**To:** design team
**Subject:** kick-off, auto-tracking pan and tilt phone mount

Parents and coaches who film a match alone spend it behind a phone. We want to offer them a battery-powered gimbal for a tripod. It watches the play with its own AI camera and turns the phone after it, whatever app is recording.

We expect 50,000 a year at a middle price. We make components, with our own toolroom and assembly line, so tooling that this volume pays back is welcome. What we can't make should be a catalogue item.

**Phones.** Cased or bare, up to 300 g, 70 to 80 mm wide, up to 165 mm long and 7 to 12 mm thick, held in landscape and fitted by hand without tools.

**Following.** It turns all the way round, without end, at 90 degrees a second. It tilts at least 25 degrees up and down at 30 degrees a second. Its own view is at least 100 degrees across.

**Sideline use.** Dry weather, with wind up to 8 m/s. If it switches off or the battery runs out, the phone must not nod over. The phone's microphone is close by and should not record the machine.

**Rough hands.** People will force the phone to a new angle and knock it: allow for 10 N at its top edge, from any side. Allow 0.3 N m on anything that fingers can turn. Nothing may break.

**Power.** Eight hours on a charge, from an ordinary 5 V USB-C supply.

**Fit.** A standard 1/4-20 tripod screw. Level and without a phone, it stays within 150 mm high, 120 mm wide and 80 mm deep, and under 650 g.

The designer's answer:

## What phone and wind ask of the tilt axis

The worst phone is 300 g, 80 mm wide and 165 mm long. Its lower edge stands 40 mm above the tilt axis, so its centre is 80 mm up. I give the drive 30 degrees each way, and hard stops at 32.

- Weight at 30 degrees: 0.3 × 9.81 × 0.080 × sin 30 = 0.118 N m. A thin phone sits 5 mm ahead of the axis, which adds 0.013.
- Wind at 8 m/s: 0.5 × 1.2 × 8² × 1.2 × (0.165 × 0.08) = 0.61 N, or 0.05 N m.
- The head's own weight: about 0.01 N m, an estimate.

Pan carries no weight torque on a level tripod. It mainly has to accelerate the load.

## Where things can go

| Choice | Option | At the brief's limits | Result |
|---|---|---|---|
| Battery, 68 × 37 × 19 mm | in the base | 135 + 19 = 154 mm high, and wires cross the pan joint | out |
| | behind the head | 65 + 19 = 84 mm deep | out |
| | beside the head | 105 mm wide | chosen |
| Tilt axis | through the phone's centre | an arm past a 165 mm phone: 83 + 52 = 135 mm wide | out |
| | below the phone | 105 mm wide, but the load is unbalanced | chosen |
| Tilt drive | direct gimbal motor, 0.1 N m/A, 2.6 ohm | the phone at 25 degrees needs 1 A, so 2.6 W just to hold; it drops when off | out |
| | spur gears and a brake | a second actuator that must work when power fails | out |
| | worm gear | holds without current | chosen |
| Pan drive | geared motor | teeth run all match long near the microphone | out |
| | direct gimbal motor | no mesh | chosen |

The battery sits on one side of the head and the main board and tilt drive on the other. The body's upper arc is centred on the tilt axis, so the clamp keeps its distance at every angle.

## Endless pan without a wire

The wound stator turns with the body, and the magnet ring stands still on the base. Port, button, battery and boards are all on the body, so no lead crosses the joint.

Phone, body and head have about 0.0017 kg m² at full tilt. The motor's 0.1 N m reaches 90 degrees a second in under 0.05 s.

A 10 mm spindle carries two 10 × 19 × 5 ball bearings, 12 mm between centres. A 10 N knock at the phone's top, 178 mm above them, gives about 10 × 178 / 12 = 148 N on each. Bearings of this size carry about 800 N standing.

## A tilt that stays put but gives way

A NEMA 8 stepper turns a single-start worm against a 60-tooth wheel, module 0.5. The lead angle is 4.8 degrees. At a greased friction of 0.1 the friction angle is 6.1 degrees, so the mesh locks itself. Efficiency is 43 per cent: 10 mN m × 60 × 0.43 = 0.26 N m, which I rate at 0.25.

A locked worm would break the wheel's teeth when someone forces the phone. The wheel is therefore gripped between two steel plates by disc springs: 2 faces × 0.1 × 285 N × 8.7 mm = 0.5 N m, then it slips. The worm sees 0.5 / 0.015 = 33 N of thrust, which its own ball bearing takes, not the motor.

The load changes sign near upright, and the mesh has 0.08 mm of play at 15 mm radius, or 0.3 degrees. A spring pulls the head forward with about 0.02 N m looking down, 0.09 level and 0.15 looking up. The drive's worst case is then looking down with wind from behind: 0.118 + 0.013 + 0.01 + 0.02 + 0.05 = 0.21 N m.

## Gripping the phone

The phone stands on a soft pad in a channel. A knob at the rear drives a jaw through a left-hand M4 screw, so clockwise closes. The gap runs from 6.5 to 14.1 mm, about 11 turns.

Hard fingers at 0.3 N m give about 300 N. The front wall is 3.5 mm thick and some 57 mm long at its root: 300 × 9.6 / (57 × 3.5² / 6) = 25 MPa. The screw's thrust enters the rear cover and returns to the clamp body through two screws close beside it.

## Pieces and how they are made

| Pieces | Material | Process | What it asks of the shape |
|---|---|---|---|
| Base plate | zinc | die casting | cored screw holes, used as cast |
| Pan housing, head carrier | aluminium A380 | die casting | 2 degree draft, stock on machined seats |
| Spindle, two tilt pivots | stainless 303 | turning | ground journals |
| Cheeks, motor bracket, clamp body, clamp rear cover | PBT-GF30 | moulding | stiff seats, wider screw pilots |
| Front, rear and head shells, base cone, clamp front cover, jaw | PC-ABS | moulding | about 2 mm walls on the shells |
| Side caps, lens ring, button, light guides | PC | moulding | clean parting lines |
| Worm, tripod insert, clamp nut | brass C360 | turning | bar sizes |
| Worm wheel, reset pin | acetal | moulding | wheel teeth hobbed afterwards |
| Clutch plates | stainless 430 | stamping | flat, 1.5 mm |
| Clamp screw | C10C steel | cold heading | rolled thread, zinc plated |
| Phone pads, cable bush | TPU | moulding | barbs that strip from the mould |
| Knob | ABS | moulding | straight ribs |

Motors, bearings, clips, the 50 screws, battery, camera, lens and vision module are bought. The tilt motor's plain 4 mm shaft is then cut to 8 mm and slotted in-house.

## Leads

Seven leads plug into the outer face of the main board. Only the camera's crosses a joint: it runs through a 5 mm bore in the left tilt pivot and twists by 60 degrees over the full travel.

## Assembly and service

1. Build the base with spindle and magnet ring, then lower the pan housing with bearings and stator onto it and clip it.
2. Screw on the drive cheek, with motor and worm in their bracket.
3. Build the head and clamp, push its pivot into the cheek's bearing, and close with the battery cheek.
4. Add disc springs, spring lever, wheel, outer plate and clip, then battery and main board.
5. Close front and rear shells, plug in the leads through the open side, the battery's last, and snap on the side caps.

For service, a blade in the slot under a side cap frees it. The shell screws lie behind both caps, the plugs behind the right one.

## Check against the brief

- Size: met; 105 of 120 wide, 66 of 80 deep and 135 of 150 mm high.
- Mass: met; 540 of 650 g.
- Phones 7 to 12 mm thick, fitted by hand: met; the knob sets a gap from 6.5 to 14.1 mm. The channel is open above and at both ends, so width and length fit too.
- Following the play, whatever app records: to be tested. Nothing plugs into the phone, but the tracking software isn't in the model yet.
- Pan, endless at 90 degrees a second: met; 90. Wind a quarter of the phone's length off centre takes 0.61 × 0.041 = 0.025 of 0.1 N m.
- Tilt of 25 degrees each way: met; 30.
- Tilt speed of 30 degrees a second: to be tested. In the wind it needs 0.21 of 0.25 N m, and friction above 0.1 in the mesh eats into that margin.
- View of 100 degrees: to be tested. The lens sees 120, but the window ring may shade its edge.
- Holding when off: to be tested. The locking margin is only 1.3 degrees, and shaking lowers friction. If it falls below 0.08, the worm needs a smaller lead angle. Pan has no brake and swings freely when off.
- Noise: missed. Pan has no gears, but the tilt stepper and worm can be heard when they run. The motor's driver therefore works in fine, quiet microsteps. Still to be worked out, from recordings on a clamped phone, is whether its bracket also needs damping, and how much of it the mesh can bear, as it would soften it.
- Forced angle and 10 N knock: to be tested. The clutch slips at about 4 N at the phone's top. At the stop, 1.2 N m / 18.5 mm = 65 N bends a moulded lug to about 17 MPa.
- 0.3 N m on the knob: to be tested. The rear cover is estimated at 30 MPa, and the knob's square socket is the tighter spot, still to be worked out. Whether a phone's glass bears the 300 N isn't shown; if not, the knob needs a torque limiter.
- Eight hours: to be tested; 19.2 Wh / 2.2 W = 8.7 h on a fresh battery, with little left for an aged one. Once 9 per cent of its capacity is gone it falls short, so the draw must come down or the pack grow.
- 1/4-20 socket: met; 6.1 mm of thread in a brass insert.
- USB-C charging: to be tested; the port board carries the two 5.1 kilohm pull-down resistors that a USB-C supply looks for before it switches on.
- Dry weather: met. The gap over the base, about 0.6 to 1 mm at its mouth, is unsealed, so rain is not covered.
- Catalogue items for what we can't make: open; the gimbal motor, vision module and dome window, among others, still lack part numbers. The worm's pin needs a short, slotted shaft, which motor makers supply only to order. We therefore buy a catalogue motor with a plain 4 mm shaft, and cut and slot it in-house with its bearing covered against chips; that adds an operation per unit.
- Middle price: not costed.

One weakness stays. Looking up with a heavy phone, the spring leaves only 0.03 N m on the mesh. A front gust of 0.05 crosses the play, and the picture can jump by 0.3 degrees. At 20 degrees up, the spring's 0.13 less the phone's 0.08 still leaves 0.05. It takes the heaviest phone, a strong gust and a steeper upward tilt than that together, but the brief allows all three up to 25 degrees. Before release, a stiffer preload spring must add over 0.02 N m looking up, and none looking down.

The model that follows has no damping at the tilt motor's bracket. The tilt drive holds up release until a phone records cleanly beside it.

design.py (build123d, millimetres) builds the pieces and their assembly, and ends with product, the parts list, where each made piece names the folder of its shop programs. Its other words: bodies: what moves as one, the first standing still; joins: how the copies of a body hold; joints: a tree, each at 0 in the pose drawn; holds_by: the pair that keeps a setting, or hand, or load; stops: copies that meet at the end of a range; couples: gears, screws, belts and cables; springs: their two ends; cables: drawn only; order: each copy with the way it comes from, and how far; show: about six seconds of the product at work; carries: the load of its use; yearly: how many are made in a year; spec: the ratings, loads, sizes and flows of such a product; drives: what moves each axis; tools: tool points with their payload; tolerances: datums, sizes and fits that matter, by piece. Part 1 of 3:

FILE: design.py
"""Auto-tracking pan and tilt phone mount: a base, a body that pans on it, and a tilting head with camera and phone clamp."""

from functools import cache
from math import acos, asin, atan, cos, degrees, pi, radians, sin, tan

from build123d import *


# ---- Axes
TILT_Z = 78  # tilt axis above the floor; it crosses the pan axis
TILT_RANGE, TILT_STOP = 30, 32  # each way: the controller's range and the hard stop
CLAMP_Z = 123.3  # axis of the clamp screw
DRAFT, CAST_DRAFT, CAST_RADIUS = 0.6, 2, 0.5

# ---- Screws: pilot of the 2.2 mm screws for plastics, their bosses, and metric threads as (pitch, core drill)
PILOT_D, GLASS_PILOT_D, PILOT_DEPTH, TAPPING_CLEAR, BOSS_D = 1.85, 1.95, 6.2, 2.5, 4.8  # the wider pilot is for the glass-filled cheeks
M2_CLEAR, M25_CLEAR = 2.4, 2.9
THREAD = {2: (0.4, 1.6), 2.5: (0.45, 2.05), 4: (0.7, 3.3)}
TAP_DEPTH, DRILL_DEPTH = 5, 6.4  # blind M2 holes

# ---- Body shell: a stadium in section, whose radius is crowned along x
LOW_Z = 41.4  # centre of the lower arc; the upper one lies on the tilt axis
MID_Z, STRAIGHT = (TILT_Z + LOW_Z) / 2, TILT_Z - LOW_Z
BODY_R, WALL = 32.4, 2
CROWN = [(0, BODY_R), (30, 31.6), (43, 29.3), (49, 25.7)]  # (x, radius)
ROOM = [(0, BODY_R - WALL), (30, 29.6), (42.4, 27.4), (45.3, 26.1)]
LIP_R, LIP_X, SEAT_R, SEAT_X = 24, 45.4, 25.2, 47.4  # side mouth and the cap's seat
SLOT_FRONT = (19, -BODY_R, 57.9, 23, 1.5)  # radius, y and z of its lowest point; in degrees, its rise toward the rear and the lean of its sides
SLOT_REAR = (19.2, 30, 90.3, 12, 2.8)
SLOT_BLEND, PORT_BLEND = 0.6, 0.4
CHIN_WALL, CHIN_TOP = 1.8, TILT_Z - 4
DRUM_GAP, BOSS_WAY = 0.55, (17, 1.6)  # running gap round the head; half width and depth of the lens boss's way
ARCH = [(33.1, 7.1), (19.1, 20.7)]  # (radius, z) of the cut-out over the base cone
BUTTON_Z, BUTTON_SIZE, BUTTON_PROUD, BUTTON_PLAY, COLLAR_Y = 45, (11.5, 5.9), 0.5, 0.3, -29.2
STRIP_BACK = (8, 4)  # the light strip's back plate, which passes under the reset pin's crank: length, width
PINHOLE_Z, PINHOLE_D = 54.1, 1
RESET_Z, RESET_SIDE, RESET_PLAY, RESET_SLEEVE_Y = 50.6, 2, 0.3, -26.4  # a cranked pin behind the pinhole reaches down to the reset switch
LAMP_Z, LAMP_PITCH, LAMP_D, LAMPS, GUIDE_BAR_Y = 21.8, 3.3, 1.7, 4, (-21.1, -22.3)
PORT_Z, PORT_Y, PORT_WALL = 25.1, 25, 1.3
PORT_RECESS, PORT_TOP, PORT_HOLE = (16, 14, 3.8), 29.7, (9.6, 3.7, 1.7)  # width, height, corner radius
WEB_X, WEB_REACH = 43.5, 36  # screw webs in the side mouths, above and below MID_Z
SHELL_SCREWS = [(y, MID_Z + z) for y in (-8.5, 8.5) for z in (-38.2, 38.2)]
LAP, RIB = 1, 1.2  # seam lap and ribs

# ---- Side cap
CAP_OUTSIDE = [(52.4, 0), (50.9, 20.8), (49, 25)]  # (x, radius)
CAP_INSIDE = [(50.9, 0), (49.45, 20.5), (48.3, 23.6)]
CAP_RIM = (LOW_Z - CAP_OUTSIDE[-1][1], TILT_Z + CAP_OUTSIDE[-1][1])
HOOK_Z, HOOK_WIDE, HOOK_Y, HOOK_BARB = (MID_Z - 12.7, MID_Z + 12.7), 5, (22.6, 22.85, 23.95), 24.6  # y: inside at root and tip, outside
HOOK_ROOT_X, CATCH_X, HOOK_TIP_X, HOOK_RAMP = 49.3, 41, 38.4, 0.4  # the ramp draws the cap home, and lets go to a blade
GATE_POCKET = (4, 0.8, 0.45)  # in the rim, on top: width, length, depth
PRY_SLOT = (4, 1, 0.6)  # in the seam underneath; a blade hooks into the window behind it: width, the window's length, depth

# ---- Base
BASE_R, RIM_Z, CONE_TOP = 33, (0.6, 6.7), (20.5, 17.9)
CONE_WALL, PAD_R, PAD_T, PAD_HOLE = 1.8, 31.7, 1, 12
PLATE_TOP, HUB_TOP = 2.5, 7.4
CONE_SCREW_R, CONE_SCREWS, CONE_SEAT_Z, CONE_BOSS_Z = 26, 4, 3.1, 4.3
SPINDLE_SCREW_R, SPINDLE_SCREWS, SPINDLE_SEAT_Z = 8, 3, 4.9
TRIPOD_D, TRIPOD_PITCH, TRIPOD_CORE = 6.35, 1.27, 5.1  # 1/4-20 UNC tripod socket, ISO 1222
INSERT_D, INSERT_Z, INSERT_FLANGE = 9, 0.5, (10.6, 5.6, 6.6)  # flange: diameter, from z, to z
REGISTER_D = 11

# ---- Pan joint
PAN_BEARING = (10, 19, 5, 21, 1)  # F6800: bore, outside, width, flange diameter and width
BEARING_Z = (11.6, 28.6)  # outer faces of the pair
ROTOR_D, ROTOR_BORE, ROTOR_FLOOR, ROTOR_TOP = 40, 35.6, 0.8, 18
STATOR_D, STATOR_BORE, STATOR_Z, STATOR_T, END_TURNS = 35, 22, 11.6, 6, 1.5
SPINDLE_FLANGE, SPINDLE_SHOULDER_D, SPINDLE_TOP = (21, 11), 12, 31.8  # flange: diameter, top z
WAVE_T, CLIP_D, CLIP_T, PAN_MAGNET = 0.6, 8, 1, (6, 2.5)
DECK_Z, DECK_Y, HUB_D = (19.7, 21.3), (-16.5, 20.5), 24
SIDE_T, SIDE_TOP = 3.4, 36
FRAME_SCREWS = [(y, z) for y in (-8.5, 8.5) for z in (27.8, 32.6)]
FRAME_PEGS, PEG_D = [(-13.3, 29), (13.3, 29)], 3
LEAD_SLOT = (10.5, -10.5, 3.5)  # open to the deck's front edge, so that the pan motor's lead is laid in with its plug on: x, y, width
SENSOR_Z, SENSOR_SCREW_X = 34.6, 13.8
STOCK = 0.4  # left on cast seats for the lathe
HUB_BORE, SPINDLE_D = PAN_BEARING[1] - 0.01, PAN_BEARING[0] - 0.01  # a transition fit for the outer rings; the inner rings slide under the wave washer
LEAD_WINDOW = (8, 3.4)  # in the deck, under the port board's solder joints

# ---- Cheeks
CHEEK_X, CHEEK_T, CHEEK_R, CHEEK_Z, CHEEK_RIB = 20.1, 2, 27, (18.6, 101.5), 1.7
CHEEK_FACE = CHEEK_X + CHEEK_T
WINDOW = (-13.2, 42.7, 11.5, 11.5)  # cable window: y, z, width, height
POST_D, POST_CORE, HEAD_SINK = 5.4, 2.8, (4.4, 0.8)  # the sink takes the heads of the frame screws: diameter, depth
RIM_NOTCH = (77, 85)  # passes the motor bracket's far end: from z, to z
TILT_BEARING, SEAT_PLAY = (8, 12, 3.5, 13.6, 0.8), 0.08  # MF128, and the room for its bond in the cheek
JOURNAL_D = TILT_BEARING[0] - 0.01
CELL_R, CELL_Y, PACK_X, PACK_LENGTH = 9.4, 9.3, -35.6, 68
FOAM_SIZE, FOAM_T, FOAM_SQUEEZED = (10, 26, 2), 2, 1.4
CRADLE_Z = (MID_Z - 24, MID_Z + 7)
PACK_RIB_Z = (MID_Z - 21, MID_Z + 21)

# ---- Tilt drive
MODULE, WHEEL_TEETH, PRESSURE, BACKLASH = 0.5, 60, 20, 0.08
WORM_PITCH_D, WORM_LEAD = 6, pi * MODULE
LEAD_ANGLE = degrees(atan(MODULE / WORM_PITCH_D))
CENTRES = (MODULE * WHEEL_TEETH + WORM_PITCH_D) / 2
WORM_SLANT, MOTOR_BACK = 20, 16.5  # the worm's lean from upright; the motor's face below the mesh
WORM_FROM, WORM_BORE_TO, WORM_HUB, WORM_RELIEF, WORM_TO, WORM_SHOULDER, WORM_END = 2.5, 8.5, 9.5, 12, 21.5, 25.5, 31.2  # along the shaft from the motor's face
WORM_BEARING, WORM_NECK_D, WORM_CLIP = (3, 8, 4, 9.5, 0.9), 4, (2.3, 6, 0.6)  # F693; clip: groove, outside, thickness
MOTOR_SIDE, MOTOR_LENGTH, MOTOR_HOLES, MOTOR_PILOT, SHAFT_D, SHAFT_LENGTH = 20, 30, 16, 15, 4, 8  # NEMA 8
MOTOR_TAP, DRIVE_PIN, DRIVE_PIN_Z = 2.6, (2, 8), 5.8  # the pin floats in the shaft's slot, so that no thrust reaches the motor
MOTOR_HIGH, BRACKET_T, BRACKET_FOOT, BRACKET_RIB, SEAT_WALL = 11.1, 2, 1.6, (4.4, 6), 1.4  # the worm's axis above the cheek; rib: width, height
BRACKET_SCREW_Z, BRACKET_PEG_Z = (6, 23.5), (10.5, 19)  # along the worm
WHEEL_X, WHEEL_WIDE, WHEEL_HUB_D = CHEEK_FACE + MOTOR_HIGH, 5, 9.6
CARRIER_X, PIVOT_X, PIVOT_BOSS_D = 15.8, 17.8, 13
PIVOT_SPIGOT, PIVOT_COLLAR_D, PIVOT_BORE = (8.04, 4.8), 9.3, 5  # spigot: diameter, length; it is pressed into a seat reamed to 8
BUSH_BORE, BUSH_FLANGE, BUSH_SLIT, BUSH_BARB = 3.6, (7, 0.8), 1, 0.3
BEARING_X, TILT_WAVE_T = CHEEK_X - TILT_BEARING[4], 0.5
LUG_R, LUG_D, LUG_LENGTH = 23.5, 6, 6.5  # the hard stops reach into the drum and meet the head carrier
DISC_X, DISCS, DISC_SPRING_T = 24.2, 3, 0.6  # the clutch's springs stand in series on the pivot's shoulder, and the clip's groove fixes their load
PLATE_D, PLATE_T, CLUTCH_RING, CLUTCH_CLIP = 20, 1.5, (7.7, 9.7), (5, 11, 0.7)  # ring: the radii between which the plates grip the wheel
LEVER_X, CLUTCH_X = DISC_X + DISCS * DISC_SPRING_T, WHEEL_X + WHEEL_WIDE / 2
CLUTCH_D, CLUTCH_FLAT, PIVOT_END, TILT_MAGNET = 6, 2.4, 42, (3, 2.5)
LEVER_R, LEVER_WIDE, LEVER_EYE = 14.5, 5, 2
SPRING_D, SPRING_WIRE, SPRING_COILS, SPRING_FREE = 5.8, 0.7, 24, 27.5
ANCHOR, ANCHOR_BAR, ANCHOR_GAP = (-23, 43), 2, 2.4  # the bridge on the cheek that takes the spring's lower hook: (y, z), its section and its opening

# ---- Head, about the tilt axis
DRUM_R, DRUM_X, DRUM_ROOM, DRUM_END = 29.8, 19.6, (27.75, 28.15), 1.6
NECK_R, NECK_WALL = 13.2, 2
NECK_SCREWS = [(x, y) for x in (-5.5, 5.5) for y in (-4.5, 3)]  # all within reach when the jaw is open
LENS_Z, BOSS_Y, BOSS_R, BOSS_BLEND, BOSS_FLARE = 4.2, -30.4, 12.2, 1.8, (9, 16.8, -2.5)  # flare: depth, radius there, drop of its centre
RING_D, RING_BORE, RING_SEAT_Y, GLASS_D, GLASS_T, GLASS_RISE = 18.9, 15.6, -28.6, 16.4, 0.7, 0.9
RING_GATE = (2.4, 0.8, 0.4)  # pocket for the gate in the ring's rim: width, length, depth
CARRIER_HALF, CARRIER_SIDE, CARRIER_FRONT, BRIDGE_Z = 11.5, 3, 1.8, 23
CAMERA_Y, CAMERA_SIZE, CAMERA_SCREW_X, HOLDER_D, HOLDER_HIGH = -6.2, (23, 22, 1.2), 9.3, 14, 12.3
LENS_BARREL, LENS_FRONT = (5, 14), 21.7  # its M12 thread and its rim, from the sensor board; 0.7 is left to the window for focusing

# ---- Clamp, about the screw's axis
CLAMP_WIDE, CLAMP_R = 63.4, 11.2
NECK_TOP = CLAMP_Z - CLAMP_R - TILT_Z
CHANNEL_Y, CHANNEL_Z, CHANNEL_CORNER, WALL_Y, FLOOR_T = 9.6, -6.6, 0.8, 11.2, 2
WALL_BACK, FRONT_SEAT_Y, REAR_SEAT_Y, REAR_BOSS_Y, REAR_SCREW_X, COVER_SINK_D = 13.1, -11.6, 18.5, 17, 8, 4.5  # the walls go on inside the covers, whose screws lie under pad and knob
COVER_Y, COVER_FILLET, COVER_WALL = 20.5, 9, 1.5
CRADLE_T, GRIP_T, SPIGOT_HIGH = 1.6, 1, 1
PLUG_X, PLUG_SIZE, BARB = 18.5, (12, 5), 0.3
JAW_Y, JAW_T, JAW_FOOT = 2.4, 3, -4.7
JAW_BOSS_D, JAW_BOSS_Y, NUT_D, NUT_LENGTH, NUT_FLANGE = 8.4, 14.7, 5.8, 5.2, (9.6, 0.8)
GUIDE_X, GUIDE_D = 13.5, 5
PAD_PEGS, PAD_PEG_D = [(x, 6.3) for x in (-18, -7, 7, 18)], 2.4
SCREW_Y, SCREW_COLLAR, TURRET_Y, TURRET_D = (6.7, 26.3), (8, 19.6, 20.8), 23, 14.8  # collar: diameter, from y, to y
JAW_OPEN, JAW_SHUT = SCREW_COLLAR[1] - JAW_BOSS_Y - NUT_FLANGE[1], WALL_Y - JAW_BOSS_Y  # a gap of 6.5 to 14.1
SCREW_BLANK, SCREW_RUN_OUT, TAIL_D, TAIL_FLATS = 4 - 0.65 * THREAD[4][0], 1.05, 5, 4
NUT_RELIEF = (4.2, 1.2)  # takes the screw's run-out: diameter, depth
KNOB_D, KNOB_Y, KNOB_RIBS, KNOB_TICKS, KNOB_PLAY = 20.6, (20.8, 28), 48, 18, 0.06

# ---- Boards
BOARD_T = 1
MAIN_X, MAIN_SIZE, MAIN_HOLES = 44.7, (44, 69), [(u, v) for u in (-16.4, 16.4) for v in (-30.6, 30.6)]
LEAD_EDGE = 19.5  # the main board is cut back to this where leads come round its edge
VISION_AT, VISION_SIZE, THERMAL_SIZE, THERMAL_T = (0, -12.5), (22, 22, 2.2), (18, 18, 1), 0.75
SPREADER_T, SPREADER_WIDE, SPREADER_CORNER, SPREADER_V = 0.6, (39, 23), 2, (-33.7, -26.6, 16)  # width of foot and plate; foot's end, joggle, far end
KEY_Y, KEY_SIZE, KEY_HOLES = -19.2, (23, -24.6, 7.5), [(-8.5, 0), (8.5, 0), (0, -16.5)]  # size: width, from, to about the button
SWITCH_HIGH, RESET_HIGH, SWITCH_TRAVEL = 5, 1.9, 0.25
KEY_FOAM_D, KEY_FOAM_T, PLUNGER_Y = 4, 1.5, KEY_Y - BOARD_T - SWITCH_HIGH - 1.05  # squeezed 30 per cent, the foam takes up 0.3 either way
USB_SIZE, USB_MOUTH, USB_Y = (8.94, 3.16, 6.8), (8.34, 2.56), 24.8  # USB Type-C receptacle
PORT_BOARD_Z, PORT_BOARD_Y, PORT_BOARD_WIDE, PORT_HOLES = 22.5, (12.6, 22.6, 23.6), 31, [(-12.2, 18), (12.2, 18)]
SENSOR_SIZE, SENSOR_SOCKET = (33, -5.5, 11.5), (0, 7.5)  # size: width, from y, to y
SOCKETS = {"port": (-16.3, -23.6), "battery": (-16.3, -16.4), "camera": (-17, -7.1), "pan motor": (-16.3, 1), "pan encoder": (-14, 8.3), "buttons": (-14, 19.4), "tilt motor": (16.3, -0.6)}  # on the main board's outer side
PORT_WIRES, KEY_SOCKET = (0, 14.6), (0, -8.5)

BOTTOM = (Align.CENTER, Align.CENTER, Align.MIN)
TILT_AXIS = Axis((0, 0, TILT_Z), (1, 0, 0))
WORM_PLACE = Pos(WHEEL_X, 0, TILT_Z) * Rot(X=-WORM_SLANT) * Pos(0, CENTRES, -MOTOR_BACK)  # the motor's face
BRACKET_SCREWS, BRACKET_PEGS = ([tuple((WORM_PLACE * Pos(Z=z)).position)[1:] for z in places] for places in (BRACKET_SCREW_Z, BRACKET_PEG_Z))


# ---- Common features
def at_x(x):
    """Sketch plane with y and z as its coordinates, facing +x."""
    return Plane.YZ.offset(x)


def at_y(y):
    """Sketch plane with x and z as its coordinates, facing -y."""
    return Plane.XZ.offset(-y)


def at_z(z):
    return Plane.XY.offset(z)


def polar(radius, angle):
    return radius * cos(radians(angle)), radius * sin(radians(angle))


def pair(x):
    return [(-x, 0), (x, 0)]


def circle_of(radius, count, start=0):
    return [polar(radius, start + 360 * k / count) for k in range(count)]


def pins(plane, spots, d, height, draft=DRAFT, mode=Mode.ADD):
    """Round bosses or cored holes, d across at the plane, that narrow along its normal (against it, for a negative height)."""
    with Locations(plane), Locations(*spots):
        turn = (180 if height < 0 else 0, 0, 0)
        if draft:
            Cone(d / 2, d / 2 - abs(height) * tan(radians(draft)), abs(height), rotation=turn, align=BOTTOM, mode=mode)
        else:
            Cylinder(d / 2, abs(height), rotation=turn, align=BOTTOM, mode=mode)


def holes(plane, spots, d, depth, draft=0):
    pins(plane, spots, d, depth, draft, Mode.SUBTRACT)


def drafted(sketch, amount, draft=DRAFT, mode=Mode.ADD):
    """Extrudes a sketch so that it narrows on its way; a negative amount goes against its normal."""
    for face in sketch.faces():
        extrude(face if amount > 0 else -face, abs(amount), taper=draft, mode=mode)


def blind_m2(plane, spots):
    """Tapped M2 holes against the plane's normal, with the drill's run-out and point."""
    core = THREAD[2][1]
    holes(plane, spots, 2, -TAP_DEPTH)
    holes(plane, spots, core, -DRILL_DEPTH)
    with Locations(plane.offset(-DRILL_DEPTH)), Locations(*spots):
        Cone(core / 2, 0, 0.3 * core, rotation=(180, 0, 0), align=BOTTOM, mode=Mode.SUBTRACT)


def face_at(builder, axis, level):
    """The largest flat face at a level along an axis."""
    return builder.faces().filter_by(axis).filter_by_position(axis, level - 0.01, level + 0.01).sort_by(SortBy.AREA)[-1]


def profile(*points, plane=Plane.XZ):
    """A closed outline through the points, by default (radius, z) for a revolve."""
    with BuildSketch(plane) as outline:
        with BuildLine():
            Polyline(*points, close=True)
        make_face()
    return outline.sketch


def span(plane, u, v):
    """A rectangle from u[0] to u[1] and from v[0] to v[1]."""
    return profile((u[0], v[0]), (u[1], v[0]), (u[1], v[1]), (u[0], v[1]), plane=plane)


def ring(bore, outside, height):
    with BuildPart() as part:
        revolve(span(Plane.XZ, (bore / 2, outside / 2), (0, height)))
    return part.part


def pillow(section):
    """Sweeps a section, drawn as (x, radius), round the body's stadium."""
    with BuildPart() as part:
        revolve(section.moved(Pos(Z=TILT_Z)), TILT_AXIS, 180)
        extrude(section.moved(Pos(Z=LOW_Z)), STRAIGHT, dir=(0, 0, 1))
        add(part.part.rotate(Axis((0, 0, MID_Z), (1, 0, 0)), 180))
    return part.part


def crowned(rows, less=0, end=None):
    """The area under a crown of tangent arcs, alike to both sides; less: lowered by so much; end: a last corner."""
    (_, top), (x, r), *rest = [(x, r - less) for x, r in rows]
    with BuildSketch() as section:
        with BuildLine():
            arc = ThreePointArc((-x, r), (0, top), (x, r))
            for point in rest:
                arc = TangentArc(arc @ 1, point, tangent=arc % 1)
                mirror(arc, Plane.YZ)
            side = [rest[-1], *([end] if end else [])]
            side.append((side[-1][0], 0))
            Polyline(*side, *[(-x, r) for x, r in side[::-1]])
        make_face()
    return section.sketch


# ---- Body shell
@cache
def body_skin():
    return pillow(crowned(CROWN))


@cache
def body_room():
    return pillow(crowned(ROOM, end=(LIP_X, LIP_R)))


@cache
def mid_wall():
    """A body whose skin lies inside the shell's wall: ribs and bosses are trimmed to it."""
    return pillow(crowned(CROWN, WALL / 2, (CROWN[-1][0] + 0.1, LIP_R))) & Solid.make_box(2 * LIP_X, 80, 130, Plane((-LIP_X, -40, 0)))


def side_mouth(reach=55):
    return pillow(profile((LIP_X, 0), (reach, 0), (reach, SEAT_R + (reach - SEAT_X) / 50), (SEAT_X, SEAT_R), (SEAT_X, LIP_R + 0.04), (LIP_X, LIP_R), plane=Plane.XY))


def head_slot(slot, y_from, y_to, grow=0):
    """The round-ended slot for the head, which rises toward the rear."""
    radius, y_low, z_low, rise, lean = slot
    slope, high = tan(radians(rise)), 60
    with BuildPart() as cut:
        with BuildSketch(at_y(y_from)) as section:
            with BuildLine():
                arc = CenterArc((0, z_low + radius + (y_from - y_low) * slope), radius + grow, 180 + lean, 180 - 2 * lean)
                Polyline(arc @ 1, arc @ 1 + (arc % 1) * high, arc @ 0 - (arc % 0) * high, arc @ 0)
            make_face()
        way = Vector(0, y_to - y_from, (y_to - y_from) * slope)
        extrude(section.sketch, way.length, dir=way.normalized())
    return cut.part


def blended_cut(builder, cut, radius, behind=-BODY_R - 1):
    """Cuts an opening in the shell, and rounds the edge that it leaves in the skin."""
    add(cut, mode=Mode.SUBTRACT)
    skins = body_skin().shell(), cut.shell()
    fillet([edge for edge in builder.edges(Select.LAST) if (edge @ 0.5).Y > behind and all(skin.distance_to(edge @ t) < 0.001 for skin in skins for t in (0.2, 0.8))], radius)


def arch_cut():
    (r0, z0), (r1, z1) = ARCH
    with BuildPart() as cut:
        revolve(profile((0, z0), (r0, z0), (r1, z1), (0, z1)))
    return cut.part


def port_recess(grow=0):
    """The pocket round the USB-C mouth; grown, the wall behind it."""
    wide, high, corner = PORT_RECESS
    with BuildPart() as pocket:
        with BuildSketch(at_y(PORT_Y - grow)) as floor:
            with Locations((0, PORT_TOP - high / 2)):
                RectangleRounded(wide + 2 * grow, high + 2 * grow, corner + grow)
        drafted(floor.sketch, -10, -1)
    return pocket.part


def seam_band(outer, inner):
    """Strips along the seam's top and bottom, between two depths into the wall."""
    with BuildSketch() as band:
        add(crowned(ROOM, -outer))
        add(crowned(ROOM, -inner), mode=Mode.SUBTRACT)
    with BuildSketch(Plane.XZ) as strips:
        for z, turn, start in ((TILT_Z, 0, SLOT_FRONT[0] + 2.5), (LOW_Z, 180, ARCH[0][0] - 1)):
            for way in (1, -1):
                add(Pos(0, z) * Rot(Z=turn) * (band.sketch & span(Plane.XY, (way * start, way * (WEB_X - 1.5)), (0, 40))))
    return strips.sketch


def drum_way():  # the wall is thinned where the drum turns
    return Pos(Z=TILT_Z) * Rot(Y=90) * Solid.make_cylinder(DRUM_R + DRUM_GAP, 2 * CHEEK_X + 0.4, at_z(-CHEEK_X - 0.2))


@cache
def shell_half(way):
    """What the front (-1) and rear (1) shell share."""
    with BuildPart() as inside:
        for z in (1, -1):
            with BuildSketch(at_x(WEB_X - 0.5)) as web:
                add(profile((0, MID_Z + z * WEB_REACH), (way * 30, MID_Z + z * (WEB_REACH - 0.8)), (way * 30, MID_Z + z * 52), (0, MID_Z + z * 52), plane=Plane.XY))
            extrude(web.sketch, LIP_X - WEB_X + 0.5, dir=(1, 0, 0))
        extrude(profile((WEB_X + 0.08, 0), (WEB_X - 0.22, way * 31), (40, way * 31), (40, 0), plane=Plane.XY), 120, dir=(0, 0, 1), mode=Mode.SUBTRACT)
        for z in HOOK_Z:
            drafted(span(at_y(way * 30), (CATCH_X - 0.05, CATCH_X + RIB + 0.05), (z - HOOK_WIDE / 2 - 1, z + HOOK_WIDE / 2 + 1)), way * (30 - LIP_R))
        mirror(about=Plane.YZ)
        for z in PACK_RIB_Z:
            drafted(span(at_y(way * 31), (PACK_X - 7.6, PACK_X + 7.6), (z - RIB / 2 - 0.15, z + RIB / 2 + 0.15)), way * (31 - CELL_Y - 7.9))
        holes(at_z(PACK_RIB_Z[0] - 2), [(PACK_X, way * CELL_Y)], 2 * CELL_R + 0.3, PACK_RIB_Z[1] - PACK_RIB_Z[0] + 4)
        add(mid_wall(), mode=Mode.INTERSECT)
    with BuildPart() as shell:
        add(body_skin())
        add([body_room(), drum_way()], mode=Mode.SUBTRACT)
        for turn in (0, 180):
            add(side_mouth().rotate(Axis.Z, turn), mode=Mode.SUBTRACT)
        split(bisect_by=Plane.XZ, keep=Keep.TOP if way < 0 else Keep.BOTTOM)
        add(inside.part)
        for side in (1, -1):
            holes(at_x(side * SEAT_X), [s for s in SHELL_SCREWS if s[0] * way > 0], TAPPING_CLEAR, -side * 5)
        add(arch_cut(), mode=Mode.SUBTRACT)
    return shell.part


def lamp_spots(z=LAMP_Z):
    return [((k - (LAMPS - 1) / 2) * LAMP_PITCH, z) for k in range(LAMPS)]


def front_openings(y_from, y_to):
    with BuildPart() as cut:
        with BuildSketch(at_y(y_from)) as openings:
            with Locations((0, BUTTON_Z)):
                SlotOverall(BUTTON_SIZE[0] + BUTTON_PLAY, BUTTON_SIZE[1] + BUTTON_PLAY, rotation=90)
            with Locations((0, PINHOLE_Z)):
                Circle(PINHOLE_D / 2)
            with Locations(*lamp_spots()):
                Circle(LAMP_D / 2)
        extrude(openings.sketch, y_from - y_to)
    return cut.part


def lens_way():  # so that the boss clears it at the stop
    """What the drum and the lens boss sweep under the slot's lip."""
    gap, (half, deep) = DRUM_R + DRUM_GAP, BOSS_WAY
    with BuildPart() as sweep:
        with BuildSketch(at_z(TILT_Z)) as section:
            with BuildLine():
                arc = ThreePointArc((-half, gap), (0, gap + deep), (half, gap))
                Polyline(arc @ 1, (25, gap), (25, 0), (-25, 0), (-25, gap), arc @ 0)
            make_face()
        revolve(section.sketch, TILT_AXIS)
    return sweep.part


@cache
def make_front_shell():
    key_spots, board_face = [(x, BUTTON_Z + z) for x, z in KEY_HOLES], KEY_Y - BOARD_T
    with BuildPart() as inside:
        add(head_slot(SLOT_FRONT, -35, -15, CHIN_WALL))  # the lip that folds in under the head
        extrude(span(at_z(CHIN_TOP), (-30, 30), (-40, 0)), 80, mode=Mode.SUBTRACT)
        add(lens_way(), mode=Mode.SUBTRACT)
        with BuildSketch(at_y(COLLAR_Y)) as collar:  # guides the button
            with Locations((0, BUTTON_Z)):
                SlotOverall(BUTTON_SIZE[0] + 2.5, BUTTON_SIZE[1] + 2.5, rotation=90)
        extrude(collar.sketch, 3)
        with BuildSketch(at_y(RESET_SLEEVE_Y)) as sleeve, Locations((0, PINHOLE_Z)):  # guides the reset pin
            Rectangle(RESET_SIDE + 2, RESET_SIDE + 2)
        drafted(sleeve.sketch, 6, -DRAFT)
        pins(at_y(board_face), key_spots, BOSS_D - 0.4, 12, -DRAFT)
        add(mid_wall(), mode=Mode.INTERSECT)
    with BuildPart() as shell:
        add(shell_half(-1))
        add(inside.part)
        extrude(seam_band(LAP - 0.05, 0.05), LAP, dir=(0, 1, 0))
        holes(at_y(board_face), key_spots, PILOT_D, PILOT_DEPTH, DRAFT)
        with BuildSketch(at_y(RESET_SLEEVE_Y)) as way, Locations((0, PINHOLE_Z)):
            Rectangle(RESET_SIDE + 0.25, RESET_SIDE + 0.25)
        drafted(way.sketch, RESET_SLEEVE_Y + BODY_R - WALL, mode=Mode.SUBTRACT)
        blended_cut(shell, head_slot(SLOT_FRONT, -36, 2), SLOT_BLEND)
        add(front_openings(-21.5, -34) - Solid.make_box(20, 7.5, 20, Plane((-10, COLLAR_Y + 0.2, BUTTON_Z - 7))), mode=Mode.SUBTRACT)
    return shell.part


def port_hole(y_from, y_to):
    with BuildPart() as cut:
        with BuildSketch(at_y(y_from)) as mouth:
            with Locations((0, PORT_Z)):
                RectangleRounded(*PORT_HOLE)
        extrude(mouth.sketch, y_from - y_to)
    return cut.part


@cache
def make_rear_shell():
    with BuildPart() as shell:
        add(shell_half(1))
        add(port_recess(PORT_WALL) & mid_wall())
        blended_cut(shell, port_recess(), PORT_BLEND, PORT_Y + 0.1)
        add(port_hole(PORT_Y - 3, PORT_Y + 1), mode=Mode.SUBTRACT)
        extrude(span(at_y(PORT_BOARD_Y[2] + 0.3), (-8.5, 8.5), (PORT_BOARD_Z - 0.4, PORT_BOARD_Z + BOARD_T + 0.4)), 3, mode=Mode.SUBTRACT)  # room for the port board's nose
        extrude(seam_band(LAP + 0.05, -0.5), LAP + 0.2, dir=(0, 1, 0), mode=Mode.SUBTRACT)
        blended_cut(shell, head_slot(SLOT_REAR, 36, -2), SLOT_BLEND)
    return shell.part


def cap_dome(rows):
    (top, _), shoulder, (x, r) = rows
    with BuildSketch() as section:
        with BuildLine():
            dome = TangentArc((top, 0), shoulder, tangent=(0, 1))
            TangentArc(shoulder, (x, r), tangent=dome % 1)
            Polyline((x, r), (SEAT_X, r + 0.05), (SEAT_X, 0), (top, 0))
        make_face()
    return pillow(section.sketch)


@cache
def make_side_cap():
    root, tip, outer = HOOK_Y
    crest = CATCH_X - HOOK_RAMP
    with BuildPart() as hooks:
        for z in HOOK_Z:
            barb = profile((HOOK_ROOT_X, root), (HOOK_ROOT_X, outer), (CATCH_X + 0.03, outer), (crest, HOOK_BARB), (crest - 0.3, HOOK_BARB), (HOOK_TIP_X, outer - 0.05), (HOOK_TIP_X, tip), plane=at_z(z - HOOK_WIDE / 2))
            extrude(barb, HOOK_WIDE, dir=(0, 0, 1))
        mirror(about=Plane.XZ)
    with BuildPart() as cap:
        add(cap_dome(CAP_OUTSIDE))
        add(cap_dome(CAP_INSIDE), mode=Mode.SUBTRACT)
        add(hooks.part)
        (wide, long, deep), (low, high) = GATE_POCKET, CAP_RIM
        extrude(span(at_x(SEAT_X), (-wide / 2, wide / 2), (high - deep, high + 1)), long, dir=(1, 0, 0), mode=Mode.SUBTRACT)
        wide, long, deep = PRY_SLOT
        for reach, top in ((long, low + WALL), (5, low + deep)):
            extrude(span(at_x(SEAT_X), (-wide / 2, wide / 2), (low - 1, top)), reach, dir=(1, 0, 0), mode=Mode.SUBTRACT)
    return cap.part


@cache
def make_button():
    face, back = -BODY_R - BUTTON_PROUD, COLLAR_Y + 1
    with BuildPart() as button:
        with BuildSketch(at_y(COLLAR_Y)) as key:
            SlotOverall(*BUTTON_SIZE, rotation=90)
        drafted(key.sketch, COLLAR_Y - face)
        fillet(button.faces().sort_by(Axis.Y)[0].edges(), 0.4)
        with BuildSketch(at_y(COLLAR_Y)) as flange:
            SlotOverall(BUTTON_SIZE[0] + 2, BUTTON_SIZE[1] + 2, rotation=90)
        extrude(flange.sketch, COLLAR_Y - back)
        add(light_strip(0.1), mode=Mode.SUBTRACT)
    return button.part


def light_strip(play=0):
    with BuildPart() as strip:
        with BuildSketch(at_y(COLLAR_Y + 1)) as root:
            SlotOverall(7 + play, 1.5 + play, rotation=90)
        drafted(root.sketch, COLLAR_Y + 1 + BODY_R + BUTTON_PROUD + play)
    return strip.part


@cache
def make_button_lens():
    """The lit strip in the button; its plunger works the switch through a foam dot."""
    with BuildPart() as lens:
        add(light_strip())
        with BuildSketch(at_y(COLLAR_Y + 1)) as back:
            SlotOverall(*STRIP_BACK, rotation=90)
        extrude(back.sketch, -1.2)
        pins(at_y(COLLAR_Y + 1), [(0, 0)], KEY_FOAM_D - 0.4, COLLAR_Y + 1 - PLUNGER_Y)
    return lens.part


@cache
def make_button_foam():
    with BuildPart() as foam:
        pins(Plane.XY, [(0, 0)], KEY_FOAM_D, KEY_FOAM_T, 0)
    return foam.part


@cache
def make_reset_pin():
    """Cranked: a wire pushed into the pinhole meets its square stem, and its foot presses the reset switch."""
    half, tip, arm, foot = RESET_SIDE / 2, WALL - BODY_R + RESET_PLAY, RESET_SLEEVE_Y + 2 * RESET_PLAY, KEY_Y - BOARD_T - RESET_HIGH
    with BuildPart() as pin:
        extrude(profile((tip, PINHOLE_Z - half), (arm, PINHOLE_Z - half), (arm, RESET_Z - half), (foot, RESET_Z - half), (foot, RESET_Z + half), (arm + RESET_SIDE, RESET_Z + half),
                        (arm + RESET_SIDE, PINHOLE_Z + half), (tip, PINHOLE_Z + half), plane=Plane.YZ), half, both=True)
        fillet(pin.edges().filter_by(Axis.X), 0.3)
    return pin.part


@cache
def make_lamp_guide():
    with BuildPart() as guide:
        with BuildSketch(at_y(GUIDE_BAR_Y[0])) as bar:
            with Locations((0, 0.5)):
                RectangleRounded(LAMPS * LAMP_PITCH + 0.6, 2.9, 0.5)
        extrude(bar.sketch, GUIDE_BAR_Y[0] - GUIDE_BAR_Y[1])
        pins(at_y(GUIDE_BAR_Y[1]), lamp_spots(0), LAMP_D - 0.2, 5, 0)
        add(Pos(0, 0.2, -LAMP_Z) * body_skin(), mode=Mode.INTERSECT)
    return guide.part


# ---- Base
CONE_SLOPE = (CONE_TOP[1] - RIM_Z[1]) / (BASE_R - 0.1 - CONE_TOP[0])
CONE_MOUTH_Z = CONE_TOP[1] - 0.5 * CONE_SLOPE  # a land in place of the knife edge


@cache
def make_base_cone():
    (top_r, top_z), rim_r, slope = CONE_TOP, BASE_R - 0.1, CONE_SLOPE
    drop, inner_r = CONE_WALL / cos(atan(slope)), BASE_R - CONE_WALL
    spots = circle_of(CONE_SCREW_R, CONE_SCREWS, 45)
    with BuildPart() as cone:
        revolve(profile((PAD_R + 0.12, RIM_Z[0]), (BASE_R, RIM_Z[0]), (rim_r, RIM_Z[1]), (top_r + 0.5, CONE_MOUTH_Z), (top_r, CONE_MOUTH_Z), (top_r + 0.03, top_z - drop),
                        (inner_r - 0.1, top_z - drop - (inner_r - 0.1 - top_r) * slope), (inner_r, PLATE_TOP), (PAD_R + 0.1, PLATE_TOP)))
        fillet(cone.edges().filter_by(GeomType.CIRCLE).filter_by_position(Axis.Z, RIM_Z[1] - 0.01, RIM_Z[1] + 0.01), 1)
        with BuildPart() as bosses:
            pins(at_z(CONE_BOSS_Z), spots, BOSS_D - 0.4, 12, -1)
            revolve(profile((0, 0), (rim_r, 0), (rim_r, RIM_Z[1] - drop / 2), (top_r, top_z - drop / 2), (0, top_z - drop / 2)), mode=Mode.INTERSECT)
        holes(at_z(CONE_BOSS_Z), spots, PILOT_D, PILOT_DEPTH - 0.2, DRAFT)
    return cone.part


@cache
def make_base_plate():
    outer, inner = circle_of(CONE_SCREW_R, CONE_SCREWS, 45), circle_of(SPINDLE_SCREW_R, SPINDLE_SCREWS, 90)
    with BuildPart() as plate:
        pins(at_z(PAD_T), [(0, 0)], 2 * PAD_R, PLATE_TOP - PAD_T, CAST_DRAFT)
        pins(at_z(PLATE_TOP), [(0, 0)], 14.6, HUB_TOP - PLATE_TOP, CAST_DRAFT)
        pins(at_z(PLATE_TOP), inner, 8.4, HUB_TOP - PLATE_TOP, CAST_DRAFT)
        pins(at_z(PLATE_TOP), outer, 7.6, CONE_BOSS_Z - PLATE_TOP, CAST_DRAFT)
        with BuildSketch(at_z(PLATE_TOP)) as ribs:
            with PolarLocations(CONE_SCREW_R / 2 + 2, CONE_SCREWS, 45):
                Rectangle(CONE_SCREW_R - 8, RIB + 0.2)
        drafted(ribs.sketch, CONE_BOSS_Z - PLATE_TOP, CAST_DRAFT)
        fillet([edge for wire in face_at(plate, Axis.Z, PLATE_TOP).inner_wires() for edge in wire.edges()], CAST_RADIUS)
        holes(at_z(PAD_T), outer, 4.9, CONE_SEAT_Z - PAD_T, 3)
        holes(at_z(CONE_SEAT_Z), outer, TAPPING_CLEAR + 0.1, 2, CAST_DRAFT)
        holes(at_z(PAD_T), inner, 5.6, SPINDLE_SEAT_Z - PAD_T, CAST_DRAFT)
        holes(at_z(SPINDLE_SEAT_Z), inner, M25_CLEAR + 0.1, 3, CAST_DRAFT)
        holes(at_z(INSERT_FLANGE[1]), [(0, 0)], INSERT_D - 0.06, -5, 0.6)
        holes(at_z(HUB_TOP), [(0, 0)], REGISTER_D + 0.06, INSERT_FLANGE[1] - HUB_TOP, 1)
    return plate.part


@cache
def make_tripod_insert():  # knurled, with the 1/4-20 UNC socket
    flange_d, under, top = INSERT_FLANGE
    with BuildPart() as insert:
        revolve(profile((TRIPOD_D / 2, INSERT_Z), (INSERT_D / 2 - 0.4, INSERT_Z), (INSERT_D / 2, INSERT_Z + 0.4), (INSERT_D / 2, under), (flange_d / 2, under), (flange_d / 2, top), (TRIPOD_D / 2, top)))
    return insert.part


@cache
def make_base_pad():
    return ring(PAD_HOLE, 2 * PAD_R, PAD_T)


# ---- Pan joint
CLIP_Z = BEARING_Z[1] + WAVE_T
SPINDLE_OUTLINE = [(REGISTER_D - 0.7, INSERT_FLANGE[2] + 0.1), (REGISTER_D - 0.1, INSERT_FLANGE[2] + 0.4), (REGISTER_D - 0.1, HUB_TOP + ROTOR_FLOOR), (SPINDLE_FLANGE[0], HUB_TOP + ROTOR_FLOOR), SPINDLE_FLANGE,
                   (SPINDLE_SHOULDER_D, SPINDLE_FLANGE[1]), (SPINDLE_SHOULDER_D, BEARING_Z[0]), (SPINDLE_D, BEARING_Z[0]), (SPINDLE_D, SPINDLE_TOP - 0.4), (SPINDLE_D - 0.8, SPINDLE_TOP)]  # (diameter, z)
SPINDLE_POCKET = (7, 2)  # room for the tip of a long tripod screw


@cache
def make_pan_spindle():
    foot = SPINDLE_OUTLINE[0][1]
    with BuildPart() as spindle:
        revolve(profile((0, foot), *[(d / 2, z) for d, z in SPINDLE_OUTLINE], (0, SPINDLE_TOP)))
        revolve(span(Plane.XZ, (CLIP_D / 2, PAN_BEARING[0]), (CLIP_Z - 0.1, CLIP_Z + CLIP_T)), mode=Mode.SUBTRACT)
        holes(at_z(SPINDLE_TOP), [(0, 0)], PAN_MAGNET[0] + 0.1, -PAN_MAGNET[1])
        holes(at_z(foot), [(0, 0)], *SPINDLE_POCKET)
        holes(at_z(foot), circle_of(SPINDLE_SCREW_R, SPINDLE_SCREWS, 90), 2.5, SPINDLE_FLANGE[1] - foot)
    return spindle.part


HUB_Z = (BEARING_Z[0] + PAN_BEARING[4], BEARING_Z[1] - PAN_BEARING[4])
SENSOR_SCREWS = [(-SENSOR_SCREW_X, 0), (SENSOR_SCREW_X, 0)]

@cache
def pan_housing_casting():
    shoulder = STATOR_Z + STATOR_T
    with BuildPart() as wall:
        extrude(profile((DECK_Y[0], DECK_Z[0]), (-DECK_Y[0], DECK_Z[0]), (-DECK_Y[0] - 0.6, SIDE_TOP), (DECK_Y[0] + 0.6, SIDE_TOP), plane=at_x(CHEEK_X)), SIDE_T + 1, dir=(-1, 0, 0))
        with BuildSketch(Plane.XZ) as room:
            add(profile((CHEEK_X - SIDE_T, DECK_Z[1]), (CHEEK_X - SIDE_T + 0.5, SIDE_TOP + 0.1), (10, SIDE_TOP + 0.1), (10, DECK_Z[1]), plane=Plane.XY))
            fillet(room.vertices().sort_by_distance((CHEEK_X, DECK_Z[1]))[0], CAST_RADIUS)
        extrude(room.sketch, 20, both=True, mode=Mode.SUBTRACT)
        pins(at_z(DECK_Z[1]), SENSOR_SCREWS[1:], 5.6, SENSOR_Z - DECK_Z[1], CAST_DRAFT)
        drafted(span(at_z(DECK_Z[1]), (SENSOR_SCREW_X, CHEEK_X - 1), (-2.2, 2.2)), SENSOR_Z - DECK_Z[1], CAST_DRAFT)
        holes(at_x(CHEEK_X), FRAME_PEGS, PEG_D + 0.1, -2.2, CAST_DRAFT)
        mirror(about=Plane.YZ)
    with BuildPart() as housing:
        with BuildSketch(at_z(DECK_Z[0])) as deck:
            add(span(Plane.XY, (-CHEEK_X, CHEEK_X), DECK_Y))
            fillet(deck.vertices().group_by(Axis.Y)[-1], 3)
        extrude(deck.sketch, DECK_Z[1] - DECK_Z[0])
        pins(at_z(DECK_Z[1]), [(0, 0)], HUB_D, HUB_Z[1] - DECK_Z[1], CAST_DRAFT)
        pins(at_z(DECK_Z[0]), [(0, 0)], HUB_D + 0.2, shoulder - STOCK - DECK_Z[0], CAST_DRAFT)
        fillet([face_at(housing, Axis.Z, z).inner_wires()[0].edge() for z in DECK_Z], CAST_RADIUS)
        add(wall.part)
        pins(at_z(shoulder - STOCK), [(0, 0)], STATOR_BORE + 2 * STOCK + 0.3, HUB_Z[0] - shoulder + STOCK, CAST_DRAFT)
        pins(at_z(DECK_Z[1]), PORT_HOLES, BOSS_D, PORT_BOARD_Z - DECK_Z[1], CAST_DRAFT)
        holes(at_z(DECK_Z[0]), [(0, 0)], PAN_BEARING[1] - 2 * STOCK - 0.5, HUB_Z[1] - DECK_Z[0], -CAST_DRAFT)
        holes(at_z(DECK_Z[0]), [(0, 0)], PAN_BEARING[1] - 2 * STOCK - 0.5, -8, -CAST_DRAFT)
        with BuildSketch(at_z(DECK_Z[1])) as windows:
            with Locations(PORT_WIRES):
                SlotOverall(*LEAD_WINDOW)
            SlotCenterPoint((LEAD_SLOT[0], DECK_Y[0]), LEAD_SLOT[:2], LEAD_SLOT[2])
        drafted(windows.sketch, DECK_Z[0] - DECK_Z[1], 3, Mode.SUBTRACT)
    return housing.part


@cache
def make_pan_housing():
    shoulder, bore, nose = STATOR_Z + STATOR_T, HUB_BORE / 2, STATOR_BORE / 2 - 0.02
    with BuildPart() as housing:
        add(pan_housing_casting())
        revolve(profile((0, 10), (14, 10), (14, shoulder), (nose, shoulder), (nose, HUB_Z[0] + 0.3), (nose - 0.3, HUB_Z[0]), (bore + 0.3, HUB_Z[0]), (bore, HUB_Z[0] + 0.3), (bore, HUB_Z[1]), (0, HUB_Z[1])), mode=Mode.SUBTRACT)
        for side in (1, -1):
            holes(at_x(side * CHEEK_X), FRAME_SCREWS, 2, -side * (SIDE_T + 0.1))
        holes(at_z(PORT_BOARD_Z), PORT_HOLES, 2, -3)
        blind_m2(at_z(SENSOR_Z), SENSOR_SCREWS)
    return housing.part


@cache
def make_pan_rotor():
    """Steel bell with its magnet ring; it stands still on the base."""
    with BuildPart() as rotor:
        revolve(profile((REGISTER_D / 2, HUB_TOP), (ROTOR_D / 2 - 1, HUB_TOP), (ROTOR_D / 2, HUB_TOP + 1), (ROTOR_D / 2, ROTOR_TOP), (ROTOR_BORE / 2, ROTOR_TOP), (ROTOR_BORE / 2, STATOR_Z - 0.8),
                        (ROTOR_D / 2 - ROTOR_FLOOR, STATOR_Z - 0.8), (ROTOR_D / 2 - ROTOR_FLOOR, HUB_TOP + 1.3), (ROTOR_D / 2 - 1.3, HUB_TOP + ROTOR_FLOOR), (REGISTER_D / 2, HUB_TOP + ROTOR_FLOOR)))
        holes(at_z(HUB_TOP), circle_of(SPINDLE_SCREW_R, SPINDLE_SCREWS, 90), M25_CLEAR, ROTOR_FLOOR)
    return rotor.part


@cache
def make_pan_stator():
    """Twelve wound teeth on a laminated ring."""
    with BuildPart() as coil:
        with BuildSketch(at_x(12.6)), Locations((0, STATOR_Z + STATOR_T / 2)):
            RectangleRounded(5.6, STATOR_T + 2 * END_TURNS, 1.6)
        extrude(amount=3.6)
    with BuildPart() as stator:
        with BuildSketch(at_z(STATOR_Z)) as lamination:
            Circle(STATOR_D / 2)
            Circle(STATOR_D / 2 - 0.9, mode=Mode.SUBTRACT)
            with PolarLocations(STATOR_D / 2, 12, 15):
                Rectangle(3, 1.6, mode=Mode.SUBTRACT)
            Circle(STATOR_BORE / 2 + 1.4)
            with PolarLocations(14.4, 12):
                Rectangle(5.2, 2.2)
            Circle(STATOR_BORE / 2, mode=Mode.SUBTRACT)
        extrude(lamination.sketch, STATOR_T)
        with PolarLocations(0, 12):
            add(coil.part)
    return stator.part


def bearing_inner(size):
    bore, outside, wide, _, _ = size
    recess, land = (bore + (outside - bore) * 0.26) / 2, (bore + (outside - bore) * 0.38) / 2
    with BuildPart() as inner:
        revolve(profile((bore / 2, 0), (recess, 0), (recess, 0.6), (land, 0.6), (land, wide - 0.6), (recess, wide - 0.6), (recess, wide), (bore / 2, wide)))
    return inner.part


def bearing_outer(size):
    """Flanged outer ring with its shields; the flange lies at z = 0."""
    bore, outside, wide, flange_d, flange_t = size
    shield, race = (bore + (outside - bore) * 0.26) / 2 + 0.05, (bore + (outside - bore) * 0.7) / 2
    with BuildPart() as outer:
        revolve(profile((race, 0), (flange_d / 2, 0), (flange_d / 2, flange_t), (outside / 2, flange_t), (outside / 2, wide - 0.3), (outside / 2 - 0.3, wide), (race, wide), (race, wide - 0.3), (shield, wide - 0.3), (shield, 0.3), (race, 0.3)))
        revolve(span(Plane.XZ, (0, race - 0.2), (0.55, wide - 0.55)), mode=Mode.SUBTRACT)
    return outer.part


@cache
def make_clip(groove, outside, thick):
    """DIN 6799."""
    with BuildPart() as clip:
        with BuildSketch():
            Circle(outside / 2)
            Circle(groove / 2, mode=Mode.SUBTRACT)
            add(profile((-0.41 * groove, 0), (0.41 * groove, 0), (0.45 * groove, outside), (-0.45 * groove, outside), plane=Plane.XY), mode=Mode.SUBTRACT)
        extrude(amount=thick)
    return clip.part


def magnet(size):
    with BuildPart() as disc:
        pins(Plane.XY, [(0, 0)], *size, 0)
        chamfer(disc.edges().filter_by(GeomType.CIRCLE), 0.15)
    return disc.part


# ---- Cheeks
def posts(side, spots, top):
    """Screw posts on a cheek, cored from behind, each with a gusset toward the rim."""
    length = top - CHEEK_FACE
    for y, z in spots:
        toward = Vector(0, y, 0).normalized()
        plane = Plane((side * CHEEK_FACE, y, z), toward, toward.cross(Vector(side, 0, 0)))
        with BuildPart(mode=Mode.PRIVATE) as gusset:
            drafted(span(Plane(plane.origin, toward, (side, 0, 0)), (0, 7), (-RIB / 2, RIB / 2)), 8)
            extrude(profile((7.1, CHEEK_RIB), (7.1, 9), (1.5, 9), plane=plane), 2, both=True, mode=Mode.SUBTRACT)
        add(gusset.part)
    pins(at_x(side * CHEEK_FACE), spots, POST_D, side * length)
    holes(at_x(side * top), spots, GLASS_PILOT_D, -side * PILOT_DEPTH, DRAFT)
    holes(at_x(side * CHEEK_X), spots, POST_CORE, side * (top - CHEEK_X - PILOT_DEPTH - 1.5), DRAFT)


def cheek_outline(less=0):
    with BuildSketch() as outline:
        with Locations((0, MID_Z)):
            SlotOverall(STRAIGHT + 2 * (CHEEK_R - less), 2 * (CHEEK_R - less), rotation=90)
        add(span(Plane.XY, (-30, 30), (CHEEK_Z[0] + less, CHEEK_Z[1] - less)), mode=Mode.INTERSECT)
    return outline.sketch


def cheek(side, spoke_angles):
    """The plate that both cheeks share: rim, bearing seat, posts for the shell, pegs and cable window."""
    inner, face, axis = at_x(side * CHEEK_X), at_x(side * CHEEK_FACE), [(0, TILT_Z)]
    with BuildPart() as plate:
        drafted(inner * cheek_outline(), side * (CHEEK_T + CHEEK_RIB), 1)
        drafted(at_x(side * (CHEEK_FACE + CHEEK_RIB)) * cheek_outline(RIB), -side * CHEEK_RIB, 1, Mode.SUBTRACT)
        with BuildSketch(face) as spokes:
            for angle in spoke_angles:
                with Locations(axis), PolarLocations(16.5, 1, angle):
                    Rectangle(19, RIB)
            add(cheek_outline(RIB / 2), mode=Mode.INTERSECT)
        drafted(spokes.sketch, side * CHEEK_RIB, 1)
        pins(face, axis, TILT_BEARING[1] + 4.4, side * CHEEK_RIB, 1)
        posts(side, SHELL_SCREWS, WEB_X)
        pins(inner, FRAME_PEGS, PEG_D, -side * 1.9, CAST_DRAFT)
        holes(inner, axis, TILT_BEARING[1] + SEAT_PLAY, side * 4)
        chamfer(plate.edges(Select.LAST).filter_by(GeomType.CIRCLE).sort_by_distance((0, 0, TILT_Z))[0], 0.3)
        holes(inner, FRAME_SCREWS, M2_CLEAR, side * CHEEK_T)
        holes(face, FRAME_SCREWS, HEAD_SINK[0], -side * HEAD_SINK[1])
        with BuildSketch(inner) as window:
            with Locations(WINDOW[:2]):
                RectangleRounded(*WINDOW[2:], 3)
        extrude(window.sketch, side * CHEEK_T, mode=Mode.SUBTRACT)
    return plate.part


BOARD_POSTS = [(u, MID_Z + v) for u, v in MAIN_HOLES]
LUG_ANGLE = TILT_STOP + degrees(asin((CARRIER_HALF + LUG_D / 2) / LUG_R))
LUGS = [(y, TILT_Z + z) for y, z in (polar(LUG_R, 90 + way * LUG_ANGLE) for way in (1, -1))]


SPRING_X = LEVER_X + PLATE_T / 2


def anchor_way():
    """The opening under the spring's bridge, cored from behind; its sides lean for the mould's shut-off."""
    (y, z), wide, high = ANCHOR, ANCHOR_GAP / 2 + 0.15, ANCHOR_BAR / 2 + 0.4
    with BuildPart() as way:
        drafted(span(at_x(CHEEK_X), (y - wide, y + wide), (z - high, z + high)), SPRING_X - ANCHOR_BAR / 2 - CHEEK_X, 3)
    return way.part


@cache
def make_drive_cheek():
    face, (y, z), half = at_x(CHEEK_FACE), ANCHOR, ANCHOR_GAP / 2 + ANCHOR_BAR
    with BuildPart() as plate:
        add(cheek(1, (90, 250)))
        extrude(span(face, (CHEEK_R - 3, CHEEK_R + 1), RIM_NOTCH), CHEEK_RIB, dir=(1, 0, 0), mode=Mode.SUBTRACT)
        posts(1, BOARD_POSTS, MAIN_X)
        pins(at_x(CHEEK_X), LUGS, LUG_D + 0.08, -LUG_LENGTH)
        holes(face, LUGS, POST_CORE, 1.5 - CHEEK_T - LUG_LENGTH, DRAFT)
        drafted(span(face, (y - half, y + half), (z - ANCHOR_BAR / 2, z + ANCHOR_BAR / 2)), SPRING_X + ANCHOR_BAR / 2 - CHEEK_FACE)
        add(anchor_way(), mode=Mode.SUBTRACT)
        holes(face, BRACKET_SCREWS, TAPPING_CLEAR, -CHEEK_T)
        holes(face, BRACKET_PEGS, PEG_D + 0.1, -CHEEK_T)
    return plate.part


@cache
def make_battery_cheek():
    face, reach = at_x(-CHEEK_FACE), -PACK_X - CHEEK_FACE
    with BuildPart() as cradles:
        for z in CRADLE_Z:
            drafted(span(face, (-CELL_Y - 7, CELL_Y + 7), (z - 0.7, z + 0.7)), 3.5 - reach)
        holes(Plane.XY, [(PACK_X, -CELL_Y), (PACK_X, CELL_Y)], 2 * CELL_R, 110)
        extrude(span(Plane.XY, (PACK_X, PACK_X + 8.5), (-4.5, 4.5)), 110, mode=Mode.SUBTRACT)
    with BuildPart() as plate:
        add(cheek(-1, (0, 90, 180)))
        add(cradles.part)
        for way in (1, -1):
            z = MID_Z + way * (PACK_LENGTH / 2 + FOAM_SQUEEZED - 0.15)
            drafted(span(face, (-14, 14), sorted((z, z + way * 1.45))), -reach - 6)
    return plate.part


@cache
def make_battery():
    """Two 18650 cells side by side in shrink wrap, with the protection board in the outer groove."""
    with BuildPart() as pack:
        with BuildSketch():
            with Locations((0, -CELL_Y), (0, CELL_Y)):
                Circle(CELL_R)
            add(span(Plane.XY, (-CELL_R + 0.6, 5.8), (-CELL_Y, CELL_Y)))
        extrude(amount=PACK_LENGTH)
    return pack.part


@cache
def make_battery_foam():
    with BuildPart() as foam:
        with BuildSketch():
            RectangleRounded(*FOAM_SIZE)
        extrude(amount=FOAM_T)
    return foam.part


# ---- Tilt drive
def pivot_outline(collar_end, journal_end):
    """(diameter, z) from the spigot to the journal's end; z = 0 bears on the carrier's boss."""
    d, (spigot_d, spigot) = JOURNAL_D, PIVOT_SPIGOT
    return [(spigot_d - 0.8, -spigot), (spigot_d, 0.4 - spigot), (spigot_d, 0), (PIVOT_COLLAR_D, 0),
            (PIVOT_COLLAR_D, collar_end - PIVOT_X), (d, collar_end - PIVOT_X), (d, journal_end - PIVOT_X - 0.3), (d - 0.6, journal_end - PIVOT_X)]


CABLE_PIVOT = pivot_outline(BEARING_X - TILT_WAVE_T, CHEEK_FACE + 2)
DRIVE_PIVOT = pivot_outline(BEARING_X, DISC_X) + [(CLUTCH_D, DISC_X - PIVOT_X), (CLUTCH_D, PIVOT_END - PIVOT_X - 0.5), (CLUTCH_D - 1, PIVOT_END - PIVOT_X)]
CLUTCH_GROOVE = (CLUTCH_X + PLATE_T + CLUTCH_CLIP[2] - 0.8 - PIVOT_X, CLUTCH_X + PLATE_T + CLUTCH_CLIP[2] - PIVOT_X)


@cache
def make_cable_pivot():
    with BuildPart() as pivot:
        revolve(profile((PIVOT_BORE / 2, CABLE_PIVOT[0][1]), *[(d / 2, z) for d, z in CABLE_PIVOT], (PIVOT_BORE / 2, CABLE_PIVOT[-1][1])))
    return pivot.part


@cache
def make_cable_bush():
    """Lines the hollow pivot; slit, it goes over the lead once the plug is through. z = 0 bears on the pivot's outer end."""
    (flange_d, flange_t), neck, bore, skin = BUSH_FLANGE, CABLE_PIVOT[0][1] - CABLE_PIVOT[-1][1] - 0.2, BUSH_BORE / 2, PIVOT_BORE / 2
    with BuildPart() as bush:
        revolve(profile((bore - 0.12, neck - 1), (skin - 0.25, neck - 1), (skin + BUSH_BARB, neck - 0.2), (skin - 0.12, neck), (skin, 0), (flange_d / 2, 0), (flange_d / 2 - 0.05, flange_t), (bore, flange_t)))
        fillet(bush.faces().sort_by(Axis.Z)[-1].inner_wires()[0].edges(), 0.6)
        drafted(span(at_z(neck - 1), (-flange_d, 0), (-BUSH_SLIT / 2, BUSH_SLIT / 2)), flange_t + 1.1 - neck, mode=Mode.SUBTRACT)
    return bush.part


@cache
def make_drive_pivot():
    """Its spigot is knurled, and the press holds it by the flat."""
    end = DRIVE_PIVOT[-1][1]
    with BuildPart() as pivot:
        revolve(profile((0, DRIVE_PIVOT[0][1]), *[(d / 2, z) for d, z in DRIVE_PIVOT], (0, end)))
        revolve(span(Plane.XZ, (CLUTCH_CLIP[0] / 2, CLUTCH_D), CLUTCH_GROOVE), mode=Mode.SUBTRACT)
        extrude(span(at_z(LEVER_X - PIVOT_X - 1), (CLUTCH_FLAT, 5), (-5, 5)), end, mode=Mode.SUBTRACT)
        holes(at_z(end), [(0, 0)], TILT_MAGNET[0] + 0.1, -TILT_MAGNET[1])
    return pivot.part


def d_hole(play=0.02):
    with BuildSketch() as hole:
        Circle(CLUTCH_D / 2 + play)
        add(span(Plane.XY, (CLUTCH_FLAT + play, 5), (-5, 5)), mode=Mode.SUBTRACT)
    return hole.sketch


def lever_outline():
    with BuildSketch() as outline:
        Circle(PLATE_D / 2)
        with Locations((-LEVER_R / 2, 0)):
            SlotCenterToCenter(LEVER_R, LEVER_WIDE)
        fillet(outline.vertices().filter_by_position(Axis.X, -PLATE_D / 2, 1 - PLATE_D / 2), 1)
    return outline.sketch


@cache
def make_spring_lever():
    """Keyed on the pivot: the clutch's inner plate, with an arm for the preload spring."""
    with BuildPart() as lever:
        extrude(lever_outline(), PLATE_T)
        extrude(d_hole(), PLATE_T, mode=Mode.SUBTRACT)
        holes(Plane.XY, [(-LEVER_R, 0)], LEVER_EYE, PLATE_T)
    return lever.part


@cache
def make_clutch_washer():
    """The clutch's outer plate; a ram on its rim squeezes the springs while the clip goes in."""
    with BuildPart() as washer:
        pins(Plane.XY, [(0, 0)], PLATE_D, PLATE_T, 0)
        extrude(d_hole(), PLATE_T, mode=Mode.SUBTRACT)
    return washer.part


@cache
def make_disc_spring():
    with BuildPart() as disc:
        revolve(profile((3.1, 0), (6.25, DISC_SPRING_T - 0.5), (6.25, DISC_SPRING_T), (3.1, 0.5)))
    return disc.part


WHEEL_TIP_R = MODULE * (WHEEL_TEETH + 2) / 2
